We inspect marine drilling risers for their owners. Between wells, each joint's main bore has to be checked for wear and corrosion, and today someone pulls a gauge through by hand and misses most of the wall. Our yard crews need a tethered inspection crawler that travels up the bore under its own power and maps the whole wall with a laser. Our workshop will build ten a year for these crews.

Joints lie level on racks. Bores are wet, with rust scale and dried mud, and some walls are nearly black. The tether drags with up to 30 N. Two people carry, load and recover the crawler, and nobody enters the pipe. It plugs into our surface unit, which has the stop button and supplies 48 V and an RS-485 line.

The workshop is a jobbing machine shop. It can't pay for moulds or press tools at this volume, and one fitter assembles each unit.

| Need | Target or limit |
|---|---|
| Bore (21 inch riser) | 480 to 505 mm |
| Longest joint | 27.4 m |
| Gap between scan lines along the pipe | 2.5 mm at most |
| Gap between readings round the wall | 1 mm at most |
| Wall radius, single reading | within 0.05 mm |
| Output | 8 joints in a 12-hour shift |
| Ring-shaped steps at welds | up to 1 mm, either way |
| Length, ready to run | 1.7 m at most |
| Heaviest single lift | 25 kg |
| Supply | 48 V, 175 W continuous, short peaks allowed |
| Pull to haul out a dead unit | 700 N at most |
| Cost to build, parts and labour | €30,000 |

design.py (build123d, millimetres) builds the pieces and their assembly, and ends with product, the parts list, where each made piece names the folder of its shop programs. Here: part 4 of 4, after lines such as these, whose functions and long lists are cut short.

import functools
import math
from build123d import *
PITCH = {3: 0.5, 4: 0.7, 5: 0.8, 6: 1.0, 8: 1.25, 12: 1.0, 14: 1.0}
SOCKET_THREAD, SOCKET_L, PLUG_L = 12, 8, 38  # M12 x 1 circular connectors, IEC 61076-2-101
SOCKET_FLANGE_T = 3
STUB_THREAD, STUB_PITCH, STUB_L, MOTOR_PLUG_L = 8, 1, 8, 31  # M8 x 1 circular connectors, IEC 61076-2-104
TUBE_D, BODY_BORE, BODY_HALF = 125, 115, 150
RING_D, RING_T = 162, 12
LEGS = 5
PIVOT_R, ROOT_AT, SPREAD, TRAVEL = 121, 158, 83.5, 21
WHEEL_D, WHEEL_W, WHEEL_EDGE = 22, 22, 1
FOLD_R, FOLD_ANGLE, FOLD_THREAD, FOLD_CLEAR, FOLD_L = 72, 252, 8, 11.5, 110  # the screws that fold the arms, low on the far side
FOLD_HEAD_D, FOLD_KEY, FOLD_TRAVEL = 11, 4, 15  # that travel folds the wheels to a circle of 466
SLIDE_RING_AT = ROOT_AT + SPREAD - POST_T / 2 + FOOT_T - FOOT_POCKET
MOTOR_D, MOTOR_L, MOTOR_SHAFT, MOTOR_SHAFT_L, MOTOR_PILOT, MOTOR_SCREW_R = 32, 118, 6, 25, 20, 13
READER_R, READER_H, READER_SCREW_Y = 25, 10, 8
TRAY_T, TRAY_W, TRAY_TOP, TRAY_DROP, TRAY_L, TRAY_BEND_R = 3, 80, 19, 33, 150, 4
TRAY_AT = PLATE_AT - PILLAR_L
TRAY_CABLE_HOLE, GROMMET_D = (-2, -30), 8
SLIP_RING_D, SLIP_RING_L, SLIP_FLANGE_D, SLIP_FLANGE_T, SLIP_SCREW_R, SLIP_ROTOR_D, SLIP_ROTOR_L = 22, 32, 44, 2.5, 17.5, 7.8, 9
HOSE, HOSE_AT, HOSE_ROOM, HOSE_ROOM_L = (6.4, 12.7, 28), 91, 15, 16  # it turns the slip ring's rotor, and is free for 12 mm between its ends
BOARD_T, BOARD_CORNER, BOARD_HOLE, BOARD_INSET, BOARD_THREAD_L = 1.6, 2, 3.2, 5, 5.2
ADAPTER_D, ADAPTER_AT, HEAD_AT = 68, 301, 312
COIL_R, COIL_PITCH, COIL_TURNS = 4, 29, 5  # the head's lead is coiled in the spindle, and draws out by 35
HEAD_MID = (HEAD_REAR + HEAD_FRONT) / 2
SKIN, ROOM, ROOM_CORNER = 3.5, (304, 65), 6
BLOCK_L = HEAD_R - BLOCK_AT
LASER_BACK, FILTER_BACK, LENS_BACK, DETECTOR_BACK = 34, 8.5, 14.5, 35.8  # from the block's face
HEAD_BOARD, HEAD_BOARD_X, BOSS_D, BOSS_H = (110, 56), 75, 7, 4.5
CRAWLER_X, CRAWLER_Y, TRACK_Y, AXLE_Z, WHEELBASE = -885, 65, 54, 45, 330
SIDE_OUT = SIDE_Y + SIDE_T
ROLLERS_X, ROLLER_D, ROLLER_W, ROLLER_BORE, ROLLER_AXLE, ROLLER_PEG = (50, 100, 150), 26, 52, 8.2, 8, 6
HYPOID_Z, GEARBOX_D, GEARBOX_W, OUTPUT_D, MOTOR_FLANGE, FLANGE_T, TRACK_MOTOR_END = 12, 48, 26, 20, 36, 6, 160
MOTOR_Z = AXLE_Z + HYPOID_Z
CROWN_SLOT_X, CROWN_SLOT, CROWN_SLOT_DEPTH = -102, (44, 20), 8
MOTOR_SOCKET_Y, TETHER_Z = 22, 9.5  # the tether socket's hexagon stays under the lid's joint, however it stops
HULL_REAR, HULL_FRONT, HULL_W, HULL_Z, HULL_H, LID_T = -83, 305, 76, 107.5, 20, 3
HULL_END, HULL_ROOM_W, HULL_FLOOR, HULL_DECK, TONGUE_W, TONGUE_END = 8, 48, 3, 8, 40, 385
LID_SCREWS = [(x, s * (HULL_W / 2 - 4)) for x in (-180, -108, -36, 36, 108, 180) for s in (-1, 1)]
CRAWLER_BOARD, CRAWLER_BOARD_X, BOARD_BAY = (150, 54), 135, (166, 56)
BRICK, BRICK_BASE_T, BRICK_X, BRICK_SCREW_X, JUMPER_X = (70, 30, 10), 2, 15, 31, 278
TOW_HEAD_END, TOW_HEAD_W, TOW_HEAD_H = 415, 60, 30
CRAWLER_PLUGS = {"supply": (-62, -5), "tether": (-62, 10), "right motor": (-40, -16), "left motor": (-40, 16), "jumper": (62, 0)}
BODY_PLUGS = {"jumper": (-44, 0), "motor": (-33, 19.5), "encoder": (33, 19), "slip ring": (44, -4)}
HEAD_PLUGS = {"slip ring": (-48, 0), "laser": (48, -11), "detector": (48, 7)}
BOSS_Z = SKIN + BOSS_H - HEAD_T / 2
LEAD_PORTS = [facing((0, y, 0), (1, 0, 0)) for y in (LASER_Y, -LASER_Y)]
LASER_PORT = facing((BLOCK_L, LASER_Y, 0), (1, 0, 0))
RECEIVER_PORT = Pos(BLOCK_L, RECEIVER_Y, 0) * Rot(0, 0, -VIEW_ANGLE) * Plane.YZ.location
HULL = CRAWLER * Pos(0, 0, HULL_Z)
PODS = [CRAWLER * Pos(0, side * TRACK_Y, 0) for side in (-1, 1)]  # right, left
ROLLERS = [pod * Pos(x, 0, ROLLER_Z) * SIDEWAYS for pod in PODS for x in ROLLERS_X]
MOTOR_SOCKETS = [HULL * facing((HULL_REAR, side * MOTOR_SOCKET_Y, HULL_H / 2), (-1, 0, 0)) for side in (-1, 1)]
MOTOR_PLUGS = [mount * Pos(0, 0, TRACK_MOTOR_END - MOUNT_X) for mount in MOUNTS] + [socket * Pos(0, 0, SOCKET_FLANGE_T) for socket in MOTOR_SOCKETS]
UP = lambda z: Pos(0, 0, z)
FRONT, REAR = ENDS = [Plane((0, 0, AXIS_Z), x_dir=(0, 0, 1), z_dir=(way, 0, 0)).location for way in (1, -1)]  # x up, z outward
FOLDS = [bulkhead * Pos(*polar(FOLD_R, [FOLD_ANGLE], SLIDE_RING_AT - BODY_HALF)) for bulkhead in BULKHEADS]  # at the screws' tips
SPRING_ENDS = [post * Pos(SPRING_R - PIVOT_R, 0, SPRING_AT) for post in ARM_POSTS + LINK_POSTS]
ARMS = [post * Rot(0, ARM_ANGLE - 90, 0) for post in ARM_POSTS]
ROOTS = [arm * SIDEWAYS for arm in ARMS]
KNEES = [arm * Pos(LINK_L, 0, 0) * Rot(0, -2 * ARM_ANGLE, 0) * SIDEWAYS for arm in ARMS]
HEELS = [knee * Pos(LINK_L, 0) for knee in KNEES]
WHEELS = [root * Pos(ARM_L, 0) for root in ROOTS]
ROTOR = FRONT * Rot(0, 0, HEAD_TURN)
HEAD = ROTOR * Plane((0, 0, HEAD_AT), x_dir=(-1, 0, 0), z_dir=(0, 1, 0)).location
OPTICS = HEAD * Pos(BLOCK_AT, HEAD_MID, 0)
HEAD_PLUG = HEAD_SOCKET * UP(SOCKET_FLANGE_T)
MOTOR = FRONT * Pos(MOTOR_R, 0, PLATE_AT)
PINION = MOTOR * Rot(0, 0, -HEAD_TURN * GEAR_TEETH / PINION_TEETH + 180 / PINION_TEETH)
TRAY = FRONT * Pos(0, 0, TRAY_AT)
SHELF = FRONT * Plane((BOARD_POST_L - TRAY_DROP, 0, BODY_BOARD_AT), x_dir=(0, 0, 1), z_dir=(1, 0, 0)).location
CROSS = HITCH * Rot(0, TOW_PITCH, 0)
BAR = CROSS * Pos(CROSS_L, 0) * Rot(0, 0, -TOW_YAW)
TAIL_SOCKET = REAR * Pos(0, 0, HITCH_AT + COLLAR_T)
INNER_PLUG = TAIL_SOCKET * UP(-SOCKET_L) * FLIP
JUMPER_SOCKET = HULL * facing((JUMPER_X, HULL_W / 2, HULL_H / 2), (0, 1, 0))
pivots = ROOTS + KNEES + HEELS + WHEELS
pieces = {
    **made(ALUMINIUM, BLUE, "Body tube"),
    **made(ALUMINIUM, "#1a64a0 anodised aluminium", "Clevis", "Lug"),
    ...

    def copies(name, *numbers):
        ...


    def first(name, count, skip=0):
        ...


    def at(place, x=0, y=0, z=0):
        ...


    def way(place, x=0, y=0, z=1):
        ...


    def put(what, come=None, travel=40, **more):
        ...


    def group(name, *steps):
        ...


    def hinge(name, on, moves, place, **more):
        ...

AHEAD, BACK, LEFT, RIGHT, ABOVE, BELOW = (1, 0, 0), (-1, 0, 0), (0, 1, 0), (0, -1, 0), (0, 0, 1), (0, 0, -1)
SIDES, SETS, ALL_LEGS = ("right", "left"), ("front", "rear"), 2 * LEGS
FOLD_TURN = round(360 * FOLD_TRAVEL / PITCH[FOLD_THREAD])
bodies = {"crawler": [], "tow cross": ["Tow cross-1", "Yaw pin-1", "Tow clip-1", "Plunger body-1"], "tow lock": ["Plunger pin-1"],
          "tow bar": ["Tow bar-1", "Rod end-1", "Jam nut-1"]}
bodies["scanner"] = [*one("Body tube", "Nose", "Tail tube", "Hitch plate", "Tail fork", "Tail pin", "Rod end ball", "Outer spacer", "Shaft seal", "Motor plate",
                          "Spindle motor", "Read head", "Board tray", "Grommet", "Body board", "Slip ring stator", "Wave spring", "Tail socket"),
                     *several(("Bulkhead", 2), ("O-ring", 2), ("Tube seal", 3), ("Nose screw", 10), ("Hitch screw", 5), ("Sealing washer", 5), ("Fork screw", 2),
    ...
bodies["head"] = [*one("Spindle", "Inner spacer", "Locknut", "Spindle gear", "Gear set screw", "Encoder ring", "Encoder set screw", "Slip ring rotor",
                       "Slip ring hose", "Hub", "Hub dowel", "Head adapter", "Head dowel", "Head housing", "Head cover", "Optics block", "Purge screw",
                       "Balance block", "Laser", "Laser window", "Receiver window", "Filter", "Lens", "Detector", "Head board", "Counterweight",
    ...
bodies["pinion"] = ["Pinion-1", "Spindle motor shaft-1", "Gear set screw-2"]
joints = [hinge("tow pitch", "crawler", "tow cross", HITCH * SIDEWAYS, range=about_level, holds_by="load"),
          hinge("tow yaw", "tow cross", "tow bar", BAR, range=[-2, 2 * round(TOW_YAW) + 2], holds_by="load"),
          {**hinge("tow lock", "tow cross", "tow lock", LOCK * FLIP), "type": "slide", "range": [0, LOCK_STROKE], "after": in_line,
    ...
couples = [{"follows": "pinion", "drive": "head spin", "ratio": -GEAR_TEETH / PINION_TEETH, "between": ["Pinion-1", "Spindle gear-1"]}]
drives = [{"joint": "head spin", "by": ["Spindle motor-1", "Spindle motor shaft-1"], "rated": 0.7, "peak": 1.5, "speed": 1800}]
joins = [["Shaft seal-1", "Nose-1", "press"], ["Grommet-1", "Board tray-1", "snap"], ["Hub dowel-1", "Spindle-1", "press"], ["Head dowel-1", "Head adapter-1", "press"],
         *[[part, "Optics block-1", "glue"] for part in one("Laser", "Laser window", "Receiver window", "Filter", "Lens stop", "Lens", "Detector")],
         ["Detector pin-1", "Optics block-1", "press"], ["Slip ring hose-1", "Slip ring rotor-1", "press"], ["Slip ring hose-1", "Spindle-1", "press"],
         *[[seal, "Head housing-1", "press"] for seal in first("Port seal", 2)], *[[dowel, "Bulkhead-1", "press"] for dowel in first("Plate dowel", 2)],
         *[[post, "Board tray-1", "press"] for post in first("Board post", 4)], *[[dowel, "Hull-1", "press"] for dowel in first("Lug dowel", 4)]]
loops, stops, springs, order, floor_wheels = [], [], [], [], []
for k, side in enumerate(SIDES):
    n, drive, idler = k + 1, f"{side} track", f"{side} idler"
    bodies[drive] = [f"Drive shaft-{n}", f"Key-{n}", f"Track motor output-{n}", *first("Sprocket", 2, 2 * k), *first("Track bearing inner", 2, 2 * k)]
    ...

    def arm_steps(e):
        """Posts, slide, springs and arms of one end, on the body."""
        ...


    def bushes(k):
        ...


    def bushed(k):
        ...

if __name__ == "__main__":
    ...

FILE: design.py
    def pinned(k):
        return [put(f"Pivot pin-{k + 1}", way(pivots[k])), put(f"Pin clip-{k + 1}", way(pivots[k], -1, 0, 0), 10)]

    for e, end in enumerate(SETS):
        slide, fold, outward, inward = f"{end} slide", f"{end} fold", way(ENDS[e]), way(ENDS[e], z=-1)
        liners = first("Slide bush", 2, 2 * e) + first("Wiper", 2, 2 * e)
        bodies[slide] = [f"Slide sleeve-{e + 1}", f"Slide ring-{e + 1}", f"Stop plug-{e + 1}", *liners, *first("Link post", LEGS, LEGS * e),
                         *first("Post screw", 2 * LEGS, 2 * ALL_LEGS + 2 * LEGS * e), *first("Spring plug", LEGS, ALL_LEGS + LEGS * e), *first("Spring draw screw", LEGS, LEGS * e),
                         *first("Pivot pin", LEGS, 2 * ALL_LEGS + LEGS * e), *first("Pin clip", LEGS, 2 * ALL_LEGS + LEGS * e)]
        bodies[fold] = [f"Fold screw-{e + 1}"]
        # The fold screw pushes the slide out and holds the arms folded for loading. It is backed off in the pipe's mouth, and the wall then works the slide
        joints += [{**hinge(slide, "scanner", slide, ENDS[e] * UP(SLIDE_RING_AT)), "type": "slide", "range": [0, TRAVEL], "holds_by": "load"},
                   {**hinge(fold, "scanner", fold, FOLDS[e]), "type": "screw", "pitch": PITCH[FOLD_THREAD], "range": [0, FOLD_TURN], "after": {slide: FOLD_TRAVEL}}]
        stops += [{"joint": slide, "at": 0, "between": [f"Slide sleeve-{e + 1}", f"Bulkhead-{e + 1}"]},
                  {"joint": slide, "at": TRAVEL, "between": [f"Slide sleeve-{e + 1}", f"Stop screw-{e + 1}"]},
                  {"joint": fold, "at": FOLD_TURN, "between": [f"Fold screw-{e + 1}", f"Bulkhead-{e + 1}"]}]
        joins += [[piece, f"Slide sleeve-{e + 1}", "press"] for piece in (f"Slide ring-{e + 1}", f"Stop plug-{e + 1}", *liners)]
        order += [group(slide, put(f"Slide ring-{e + 1}"), put(first("Link post", LEGS, LEGS * e), inward),
                        put(first("Post screw", 2 * LEGS, 2 * ALL_LEGS + 2 * LEGS * e), inward), put(f"Slide sleeve-{e + 1}", inward),
                        *[put(liner, come) for liner, come in zip(liners, 2 * (inward, outward))]),
                  group(f"{end} bulkhead", put(f"Bulkhead-{e + 1}"), put(f"O-ring-{e + 1}", inward), *([put(first("Plate dowel", 2), inward)] if end == "front" else []))]
        for k in range(LEGS * e, LEGS * e + LEGS):
            n, side, other = k + 1, way(ROOTS[k]), way(ROOTS[k], z=-1)
            arm, link, wheel, own_pins = f"arm {n}", f"link {n}", f"wheel {n}", (n, n + ALL_LEGS, n + 3 * ALL_LEGS)
            rings = lambda m: [f"Wheel bearing inner-{m}", f"Wheel bearing outer-{m}"]
            spacers, inner_rings = first("Wheel spacer", 2, 2 * k), first("Wheel bearing inner", 2, 2 * k)
            seats = ((2 * k + 1, side), (2 * k + 2, other))
            # Pins, clips and the wheel's spacers are free to turn; each is listed with the piece that carries it
            bodies[arm] = [f"Arm-{n}", *spacers, *inner_rings, *copies("Pivot pin", *own_pins), *copies("Pin clip", *own_pins)]
            bodies[link] = [f"Link-{n}", *bushes(k + ALL_LEGS), *bushes(k + 2 * ALL_LEGS)]
            bodies[wheel] = [f"Wheel-{n}", *first("Wheel bearing outer", 2, 2 * k)]
            # Arm and link have no range of their own: the slide's travel swings them between 46 and 29 degrees
            joints += [hinge(arm, "scanner", arm, ROOTS[k]), hinge(link, arm, link, KNEES[k]), hinge(wheel, arm, wheel, WHEELS[k])]
            loops.append({"between": [link, slide], "at": at(HEELS[k]), "axis": side})
            springs.append({"copy": f"Spring-{n}", "from": ["scanner", at(SPRING_ENDS[k])], "to": [slide, at(SPRING_ENDS[k + ALL_LEGS])]})
            joins += [*[[spacer, ring, "press"] for spacer, ring in zip(spacers, inner_rings)],
                      *[[bush, f"Arm post-{n}", "press"] for bush in bushes(k)],
                      *[[bush, f"Link-{n}", "press"] for bush in bodies[link][1:]], *[[ring, f"Wheel-{n}", "press"] for ring in bodies[wheel][1:]]]
            order += [group(f"spring {n}", put(f"Spring-{n}"), put(f"Spring plug-{n}", inward, 10), put(f"Spring plug-{n + ALL_LEGS}", outward, 10)),
                      group(f"post {n}", put(f"Arm post-{n}"), *bushed(k), put(f"@spring {n}", outward, 10), put(f"Spring screw-{n}", inward, 20)),
                      # Each bearing takes its spacer with its inner ring on a hollow anvil, and is then pressed into the wheel by its outer ring
                      *[group(f"wheel bearing {m}", put(rings(m)), put(f"Wheel spacer-{m}", come, 15)) for m, come in seats],
                      group(wheel, put(f"Wheel-{n}"), *[put(f"@wheel bearing {m}", come, 15) for m, come in seats]),
                      group(link, put(f"Link-{n}"), *bushed(k + ALL_LEGS), *bushed(k + 2 * ALL_LEGS)),
                      group(arm, put(f"Arm-{n}"), put(f"@{wheel}", way(ARMS[k], 1, 0, 0)), *pinned(k + 3 * ALL_LEGS), put(f"@{link}", way(KNEES[k], 1, 0, 0)),
                            *pinned(k + ALL_LEGS))]

    spindle_bearing = lambda n: [f"Spindle bearing inner-{n}", f"Spindle bearing outer-{n}"]
    face, laser_way, receiver_way, turned_y = way(HEAD), way(OPTICS * LASER_PORT), way(OPTICS * RECEIVER_PORT), way(ROTOR, 0, 1, 0)
    order += [
        group("rod end", put(["Rod end-1", "Rod end ball-1"]), put("Jam nut-1", way(BAR, -1, 0, 0))),
        group("spindle", put("Spindle-1"), put("Hub dowel-1", AHEAD), put(spindle_bearing(1), BACK, 180), put("Inner spacer-1", BACK, 170), put("Outer spacer-1", BACK, 170),
              put(spindle_bearing(2), BACK, 90), put("Locknut-1", BACK, 70)),
        group("spindle drive", put("Motor plate-1"), put(["Spindle motor-1", "Spindle motor shaft-1"], BACK), put(first("Spindle motor screw", 4), AHEAD),
              put("Pinion-1", AHEAD), put("Gear set screw-2", way(PINION, 0, 1, 0), 15)),
        group("tray", put("Board tray-1"), put("Grommet-1", BACK, 10), put(first("Board post", 4), BELOW), put(["Slip ring stator-1", "Slip ring rotor-1"], BACK),
              put(first("Slip ring screw", 3), BACK), put("Slip ring hose-1", AHEAD, 15), put("Body board-1", ABOVE), put(first("Board screw", 4, 4), ABOVE)),
        group("front end", put("Nose-1"), put("Tube seal-1", BACK, 10), put("Shaft seal-1", AHEAD), put("Wave spring-1", BACK, 110), put("@spindle", BACK, 130),
              put("@front bulkhead", BACK, 80), put(first("Nose screw", LEGS), BACK), put("Spindle gear-1", BACK, 60), put("Gear set screw-1", turned_y, 15), put(first("Pillar", 3), BACK),
              put("@spindle drive", BACK, 60), put(first("Plate screw", 3), BACK), put(["Encoder ring-1", "Read head-1"], BACK), put("Encoder set screw-1", turned_y, 10),
              put(first("Read head screw", 2), BACK), put(first("Pillar", 4, 3), BACK), put("@tray", BACK, 100), put(first("Tray screw", 4), BACK)),
        group("rear end", put("Tail tube-1"), put("Tube seal-2", AHEAD, 10), put("@rear bulkhead", AHEAD), put(first("Nose screw", LEGS, LEGS), AHEAD)),
        group("hitch", put("Hitch plate-1"), put("Tail socket-1", BACK), put("Tail fork-1", BACK), put(first("Fork screw", 2), AHEAD),
              put("Plug-3", AHEAD, 20)),  # its lead is drawn out of the tail tube for this
        group("optics", put("Optics block-1"), put("Detector pin-1", face, 20), put("Laser-1", laser_way), put("Laser window-1", laser_way),
              *[put(f"{name}-1", receiver_way, 50) for name in ("Detector", "Lens", "Lens stop", "Filter", "Receiver window")], put("Purge screw-1", AHEAD)),
        group("adapter", put("Head adapter-1"), put("Head dowel-1", BACK), put("Head socket-1", BACK), put("Pilot seal-1", AHEAD, 10)),
        group("head", put("Head housing-1"), put("@adapter", BACK), put(first("Head washer", 2), BACK, 10), put(first("Head screw", 2), BACK), put("Head board-1", face),
              put(first("Board screw", 4, 8), face), put("Counterweight-1", face), put(first("Weight screw", 2), face), put(first("Port seal", 2), laser_way),
              put("@optics", laser_way), put("Balance block-1", face), put("Head seal-1", face), put("Head cover-1", face),
              put(first("Cover screw", 12) + first("Block screw", 12), face), put("Head plug-1", BACK, 15)),  # its lead is drawn out of the hub for this
        group("scanner", put("Body tube-1"), put("@front end", AHEAD, 220), put("@rear end", BACK), *arm_steps(0), *arm_steps(1), put("Tube seal-3", BACK, 10),
              put("@hitch", BACK, 60), put(first("Sealing washer", LEGS), BACK, 15), put(first("Hitch screw", LEGS), BACK),
              put("Spindle seal-1", AHEAD, 10), put("Hub-1", AHEAD), put(first("Hub screw", 4), AHEAD), put("Hub seal-1", AHEAD, 15), put("@head", AHEAD, 60),
              put(first("Adapter screw", 4), AHEAD, 110)),
        group("tow link", put("Tow bar-1"), put("@rod end", way(BAR, 1, 0, 0)), put("Tow cross-1", way(CROSS, -1, 0, 0)), put("Yaw pin-1", way(CROSS)),
              put("Tow clip-1", way(CROSS, 1, 0, 0), 15), put(["Plunger body-1", "Plunger pin-1"], way(CROSS), 15)),
        put("Hull-1"), put("Tether socket-1", BACK), put("Socket-1", LEFT), put(first("Motor socket", 2), BACK),
        put(copies("Lug dowel", 1, 3), RIGHT), put(copies("Lug dowel", 2, 4), LEFT),
        put(["Converter-1", "Crawler board-1"], ABOVE), put(first("Converter screw", 2) + first("Board screw", 4), ABOVE),
        put("Tow head-1", ABOVE), put("Clevis-1", AHEAD),
        *[put([*copies("Tongue screw", m, m + 2), f"Tongue bolt-{m}", *copies("Clevis screw", m, m + 2)], flank) for m, flank in ((1, RIGHT), (2, LEFT))],
        *[step for k, flank in enumerate((RIGHT, LEFT)) for step in (put(f"@{SIDES[k]} track unit", flank, 80), put(first("Lug screw", 2, 2 * k), flank))],
        put("Lid seal-1", ABOVE), put("Hull lid-1", ABOVE), put(first("Lid screw", len(LID_SCREWS)), ABOVE),
        put("@tow link", AHEAD), put("Hitch pin-1", RIGHT, 60), put("@scanner", AHEAD, 100), put("Tail pin-1", ABOVE), put("Tow clip-2", BACK, 15), put("Plug-1", LEFT),
        put("Plug-2", BACK), put(copies("Motor plug", 3, 4), BACK, 15)]

    def cable(d, *points, finish="black rubber"):
        """Each point: its body, a place, where it lies there, and the way the cable runs."""
        return {"d": d, "finish": finish, "through": [[body, at(place, *spot), way(place, *heading)] for body, place, spot, heading in points]}

    def on(body, place, *points):
        return [(body, place, spot, heading) for spot, heading in points]

    def motor_leads(k):
        """From the crawler's board to the hull's rear wall; and from the plug there down through the cover's slot, and along the side plate to the motor's plug."""
        s, gap, turn = (-1, 1)[k], SIDE_OUT + 3.5, TRACK_MOTOR_END + MOTOR_PLUG_L
        lane, bend = (BRICK[1] + HULL_ROOM_W) / 4, 14
        back, bow, z = HULL_REAR - SOCKET_FLANGE_T - MOTOR_PLUG_L, (TRACK_Y - MOTOR_SOCKET_Y) / 2, HULL_Z + HULL_H / 2
        return [cable(4, *on("crawler", crawler_board, ((*CRAWLER_PLUGS[f"{SIDES[k]} motor"], PLUG_Z), BACK)),
                      *on("crawler", HULL, ((BRICK_X + brick_end, s * lane, 13), BACK), ((BRICK_X - BRICK_SCREW_X, s * lane, 13), BACK)),
                      *on("crawler", MOTOR_SOCKETS[k], ((0, 0, -SOCKET_L - 10), ABOVE), ((0, 0, -SOCKET_L), ABOVE))),
                cable(4.5, *on("crawler", MOTOR_PLUGS[k + 2], ((0, 0, MOTOR_PLUG_L), ABOVE)),
                      *on("crawler", PODS[k], ((back - bow, -s * bow, z), (0, s, 0)), ((back, 0, z), AHEAD), ((CROWN_SLOT_X, 0, z + back - CROWN_SLOT_X), BELOW),
                          ((CROWN_SLOT_X, 0, MOTOR_Z + 24), BELOW), ((CROWN_SLOT_X + 17, -s * 17, MOTOR_Z), (1, -s, 0)), ((CROWN_SLOT_X + 66, -s * gap, MOTOR_Z), AHEAD),
                          ((turn, -s * gap, MOTOR_Z), AHEAD), ((turn + bend, s * (bend - gap), MOTOR_Z), (0, s, 0)), ((turn + bend, -s * bend, MOTOR_Z), (0, s, 0)),
                          ((turn, 0, MOTOR_Z), BACK)))]

    def twin_leads(s, finish):
        """One core each of the 48 V, the 24 V and the laser's supply."""
        return [cable(2, *on("crawler", HULL, ((rear_wall, s - 2, TETHER_Z), AHEAD), ((BRICK_X - BRICK_SCREW_X - 20, 4 * s, 15), AHEAD),
                             ((BRICK_X - brick_end, 4 * s, 15), AHEAD)), finish=finish),
                cable(2, *on("crawler", HULL, ((BRICK_X + brick_end, 4 * s, 15), AHEAD)),
                      *on("crawler", crawler_board * Pos(0, 1.5 * s), ((*CRAWLER_PLUGS["supply"], PLUG_Z), AHEAD)), finish=finish),
                cable(1.2, *on("head", head_board * Pos(0, s), ((*HEAD_PLUGS["laser"], PLUG_Z), AHEAD)),
                      *on("head", OPTICS * Pos(0, s) * LASER_PORT, ((0, 0, -BLOCK_L - 10), ABOVE), ((0, 0, -LASER_BACK), ABOVE)), finish=finish)]

    PLUG_Z = BOARD_T + 3
    crawler_board, head_board = HULL * Pos(CRAWLER_BOARD_X, 0, HULL_DECK), HEAD * Pos(HEAD_BOARD_X, HEAD_MID, BOSS_Z)
    brick_end, rear_wall = BRICK_SCREW_X - 4, HULL_REAR + SOCKET_L
    service_loop = [((5, -13, 137), (0.5, -1, -1)), ((27, -22, 125), (1, 0.5, -0.3)), ((39, 0, 120), LEFT),
                    ((0, 38, 112), BACK), ((-38, 0, 104), RIGHT), ((0, -38, 96), AHEAD), ((22, -14, 86), (0, 2, -1))]  # slack to draw the plug or the board out
    coil = [((r * math.cos(a), r * math.sin(a), HOSE_AT + HOSE[2] + COIL_PITCH * a / math.tau), (-r * math.sin(a), r * math.cos(a), COIL_PITCH / math.tau))
            for k in range(4 * COIL_TURNS) for a, r in [(k * math.pi / 2, COIL_R * min(1, k / 4, COIL_TURNS - k / 4))]]
    # Supply rails, all from the surface unit, whose key switch, fuse and latching stop button cut the tether, and with it every drive and the laser:
    #   48 V, 3.6 A (5.9 A at peak): tether socket -> converter.   24 V, 6.4 A (10.8 A at peak, 12.5 A at most): converter -> crawler board, which fuses each branch:
    #   3 A for each track; 1 A for its logic; 4 A for the jumper -> tail socket -> body board, which passes 1 A (fused) -> slip ring -> head socket -> head board.
    #   5 V and 3.3 V, under 0.3 A: a regulator on each board.   RS-485 runs from the tether through the same three boards.
    # Track motors (24 V, 2 A, limited to 3 A for 9 N m) and their optical encoders (3.3 V): a DRV8874 each on the crawler board, by the two motor leads. Each bridge
    #   lies behind a diode, with a suppressor for what braking returns, and reaches its motor through a relay that only the supply and the processor hold. The gears run
    #   backward, so that a dead crawler can be hauled out by the tether: both motors are then open, and give no current at any speed.
    # Spindle motor (24 V, 2.1 A, limited to 4.5 A for 1.5 N m): a DRV8874 on the body board, behind a diode, so that the coasting head feeds nothing else; a suppressor
    #   clamps what it returns. When the supply goes, a relay there drops and puts 1.5 ohm across the motor: the head stops in about 1.2 s.
    #   Ring encoder: its lead to that board, which also carries the tilt sensor.
    # Laser (5 V, 40 mA): a transistor on the head board pulses it. Detector (0.5 uA from a rusty wall): on that board each end has a current amplifier of 1 Mohm and a
    #   second stage with a gain of 1 to 128. At 4 the two give 2 V together, and one count is 0.007 mm of radius; the reading between two pulses is taken off.
    # A lead of several cores is drawn as one cable, without its board's plug; the tether belongs to the surface unit and is left out
    cables = [
        *twin_leads(-1, "red rubber"), *twin_leads(1, "black rubber"), *motor_leads(0), *motor_leads(1),
        cable(2.5, *on("crawler", HULL, ((rear_wall, 2, TETHER_Z), AHEAD), ((rear_wall + 22, 5, 16), (3, 1, 0)), ((BRICK_X - brick_end, 20, 18), AHEAD),
                       ((BRICK_X + brick_end, 20, 18), AHEAD)),
              *on("crawler", crawler_board, ((*CRAWLER_PLUGS["tether"], PLUG_Z), (2, -1, 0))), finish="grey rubber"),
        cable(4, *on("crawler", crawler_board, ((*CRAWLER_PLUGS["jumper"], PLUG_Z), AHEAD)), *on("crawler", HULL, ((JUMPER_X - 25, 0, HULL_H / 2), AHEAD)),
              *on("crawler", JUMPER_SOCKET, ((0, 0, (HULL_ROOM_W - HULL_W) / 2), ABOVE), ((0, 0, -SOCKET_L), ABOVE))),
        cable(6, *on("crawler", JUMPER_SOCKET, ((0, 0, PLUG_L), ABOVE)),
              *on("crawler", HULL, ((JUMPER_X + 28, HULL_W / 2 + PLUG_L + 28, 16), AHEAD), ((TOW_HEAD_END, 90, 30), (4, -1, 1))),
              *on("scanner", TAIL_SOCKET, ((-12, 28, PLUG_L + 40), (1, -2, 0)), ((0, 0, PLUG_L + 6), BELOW), ((0, 0, PLUG_L), BELOW))),
        cable(4, *on("scanner", INNER_PLUG, ((0, 0, PLUG_L), ABOVE)), *on("scanner", REAR, ((0, 0, BODY_HALF + RING_T), BELOW), *service_loop),
              *on("scanner", SHELF, ((*BODY_PLUGS["jumper"], PLUG_Z), AHEAD))),
        cable(3, *on("scanner", SHELF, ((*BODY_PLUGS["motor"], PLUG_Z), ABOVE)),
              *on("scanner", MOTOR, ((-20, 0, -MOTOR_L - 24), AHEAD), ((0, 0, -MOTOR_L - 4), ABOVE), ((0, 0, -MOTOR_L), ABOVE))),
        cable(2.5, *on("scanner", SHELF, ((*BODY_PLUGS["encoder"], PLUG_Z), AHEAD)),
              *on("scanner", TRAY, ((*TRAY_CABLE_HOLE, -12), ABOVE), ((*TRAY_CABLE_HOLE, 0), ABOVE), ((-14, -23, 13), (-2, 1, 0.5)), ((-READER_R, -12, 17), LEFT)),
              finish="grey rubber"),
        cable(3, *on("scanner", SHELF, ((*BODY_PLUGS["slip ring"], PLUG_Z), (1, 0, 1))), *on("scanner", TRAY, ((0, 0, -TRAY_T - SLIP_RING_L), ABOVE))),
        cable(3, *on("head", ROTOR, ((0, 0, TRAY_AT - TRAY_T + SLIP_ROTOR_L), ABOVE), *coil), *on("head", HEAD_PLUG, ((0, 0, MOTOR_PLUG_L), BELOW))),
        cable(3, *on("head", ROTOR, ((0, 0, ADAPTER_AT + SOCKET_L), ABOVE), ((0, 0, HEAD_AT + HEAD_MID - ROOM[1] / 2 + 10), ABOVE)),
              *on("head", head_board, ((*HEAD_PLUGS["slip ring"], PLUG_Z), AHEAD))),
        cable(2.5, *on("head", head_board, ((*HEAD_PLUGS["detector"], PLUG_Z), (3, 1, 0))),
              *on("head", OPTICS * LEAD_PORTS[1], ((0, 0, -10), ABOVE)), *on("head", OPTICS * RECEIVER_PORT, ((0, 0, -DETECTOR_BACK), ABOVE)), finish="grey rubber")]
    scan = 300
    turned = lambda d: round(math.degrees(2 * scan / d))
    idling = {**{f"wheel {n}": sense * turned(WHEEL_D) for n, sense in ((3, -1), (4, -1), (8, 1), (9, 1))},
              **{f"roller {m + 1}": turned(ROLLER_D) for m in range(len(ROLLERS))}}
    folded = {f"{end} {joint}": value for end in SETS for joint, value in (("fold", FOLD_TURN), ("slide", FOLD_TRAVEL))}
    product = {
        "name": "Riser bore laser scanner with crawler", "yearly": 10, "pieces": pieces, "bodies": bodies, "joins": joins, "joints": joints, "stops": stops, "loops": loops,
        "couples": couples, "springs": springs, "drives": drives, "cables": cables, "order": order,
        "rolls": {"along": AHEAD, "wheels": floor_wheels},
        "tools": [{"on": "Optics block-1", "at": at(OPTICS * LASER_PORT), "payload_kg": 0}],
        "show": [{"move": folded, "seconds": 1.5}, {"move": dict.fromkeys(folded, 0), "seconds": 1.5},
                 {"move": {"roll": scan, "head spin": 1080, **idling}, "seconds": 4, "steady": True}],
        "spec": {"grams": 36000, "volts": 48, "watts": 175},
    }
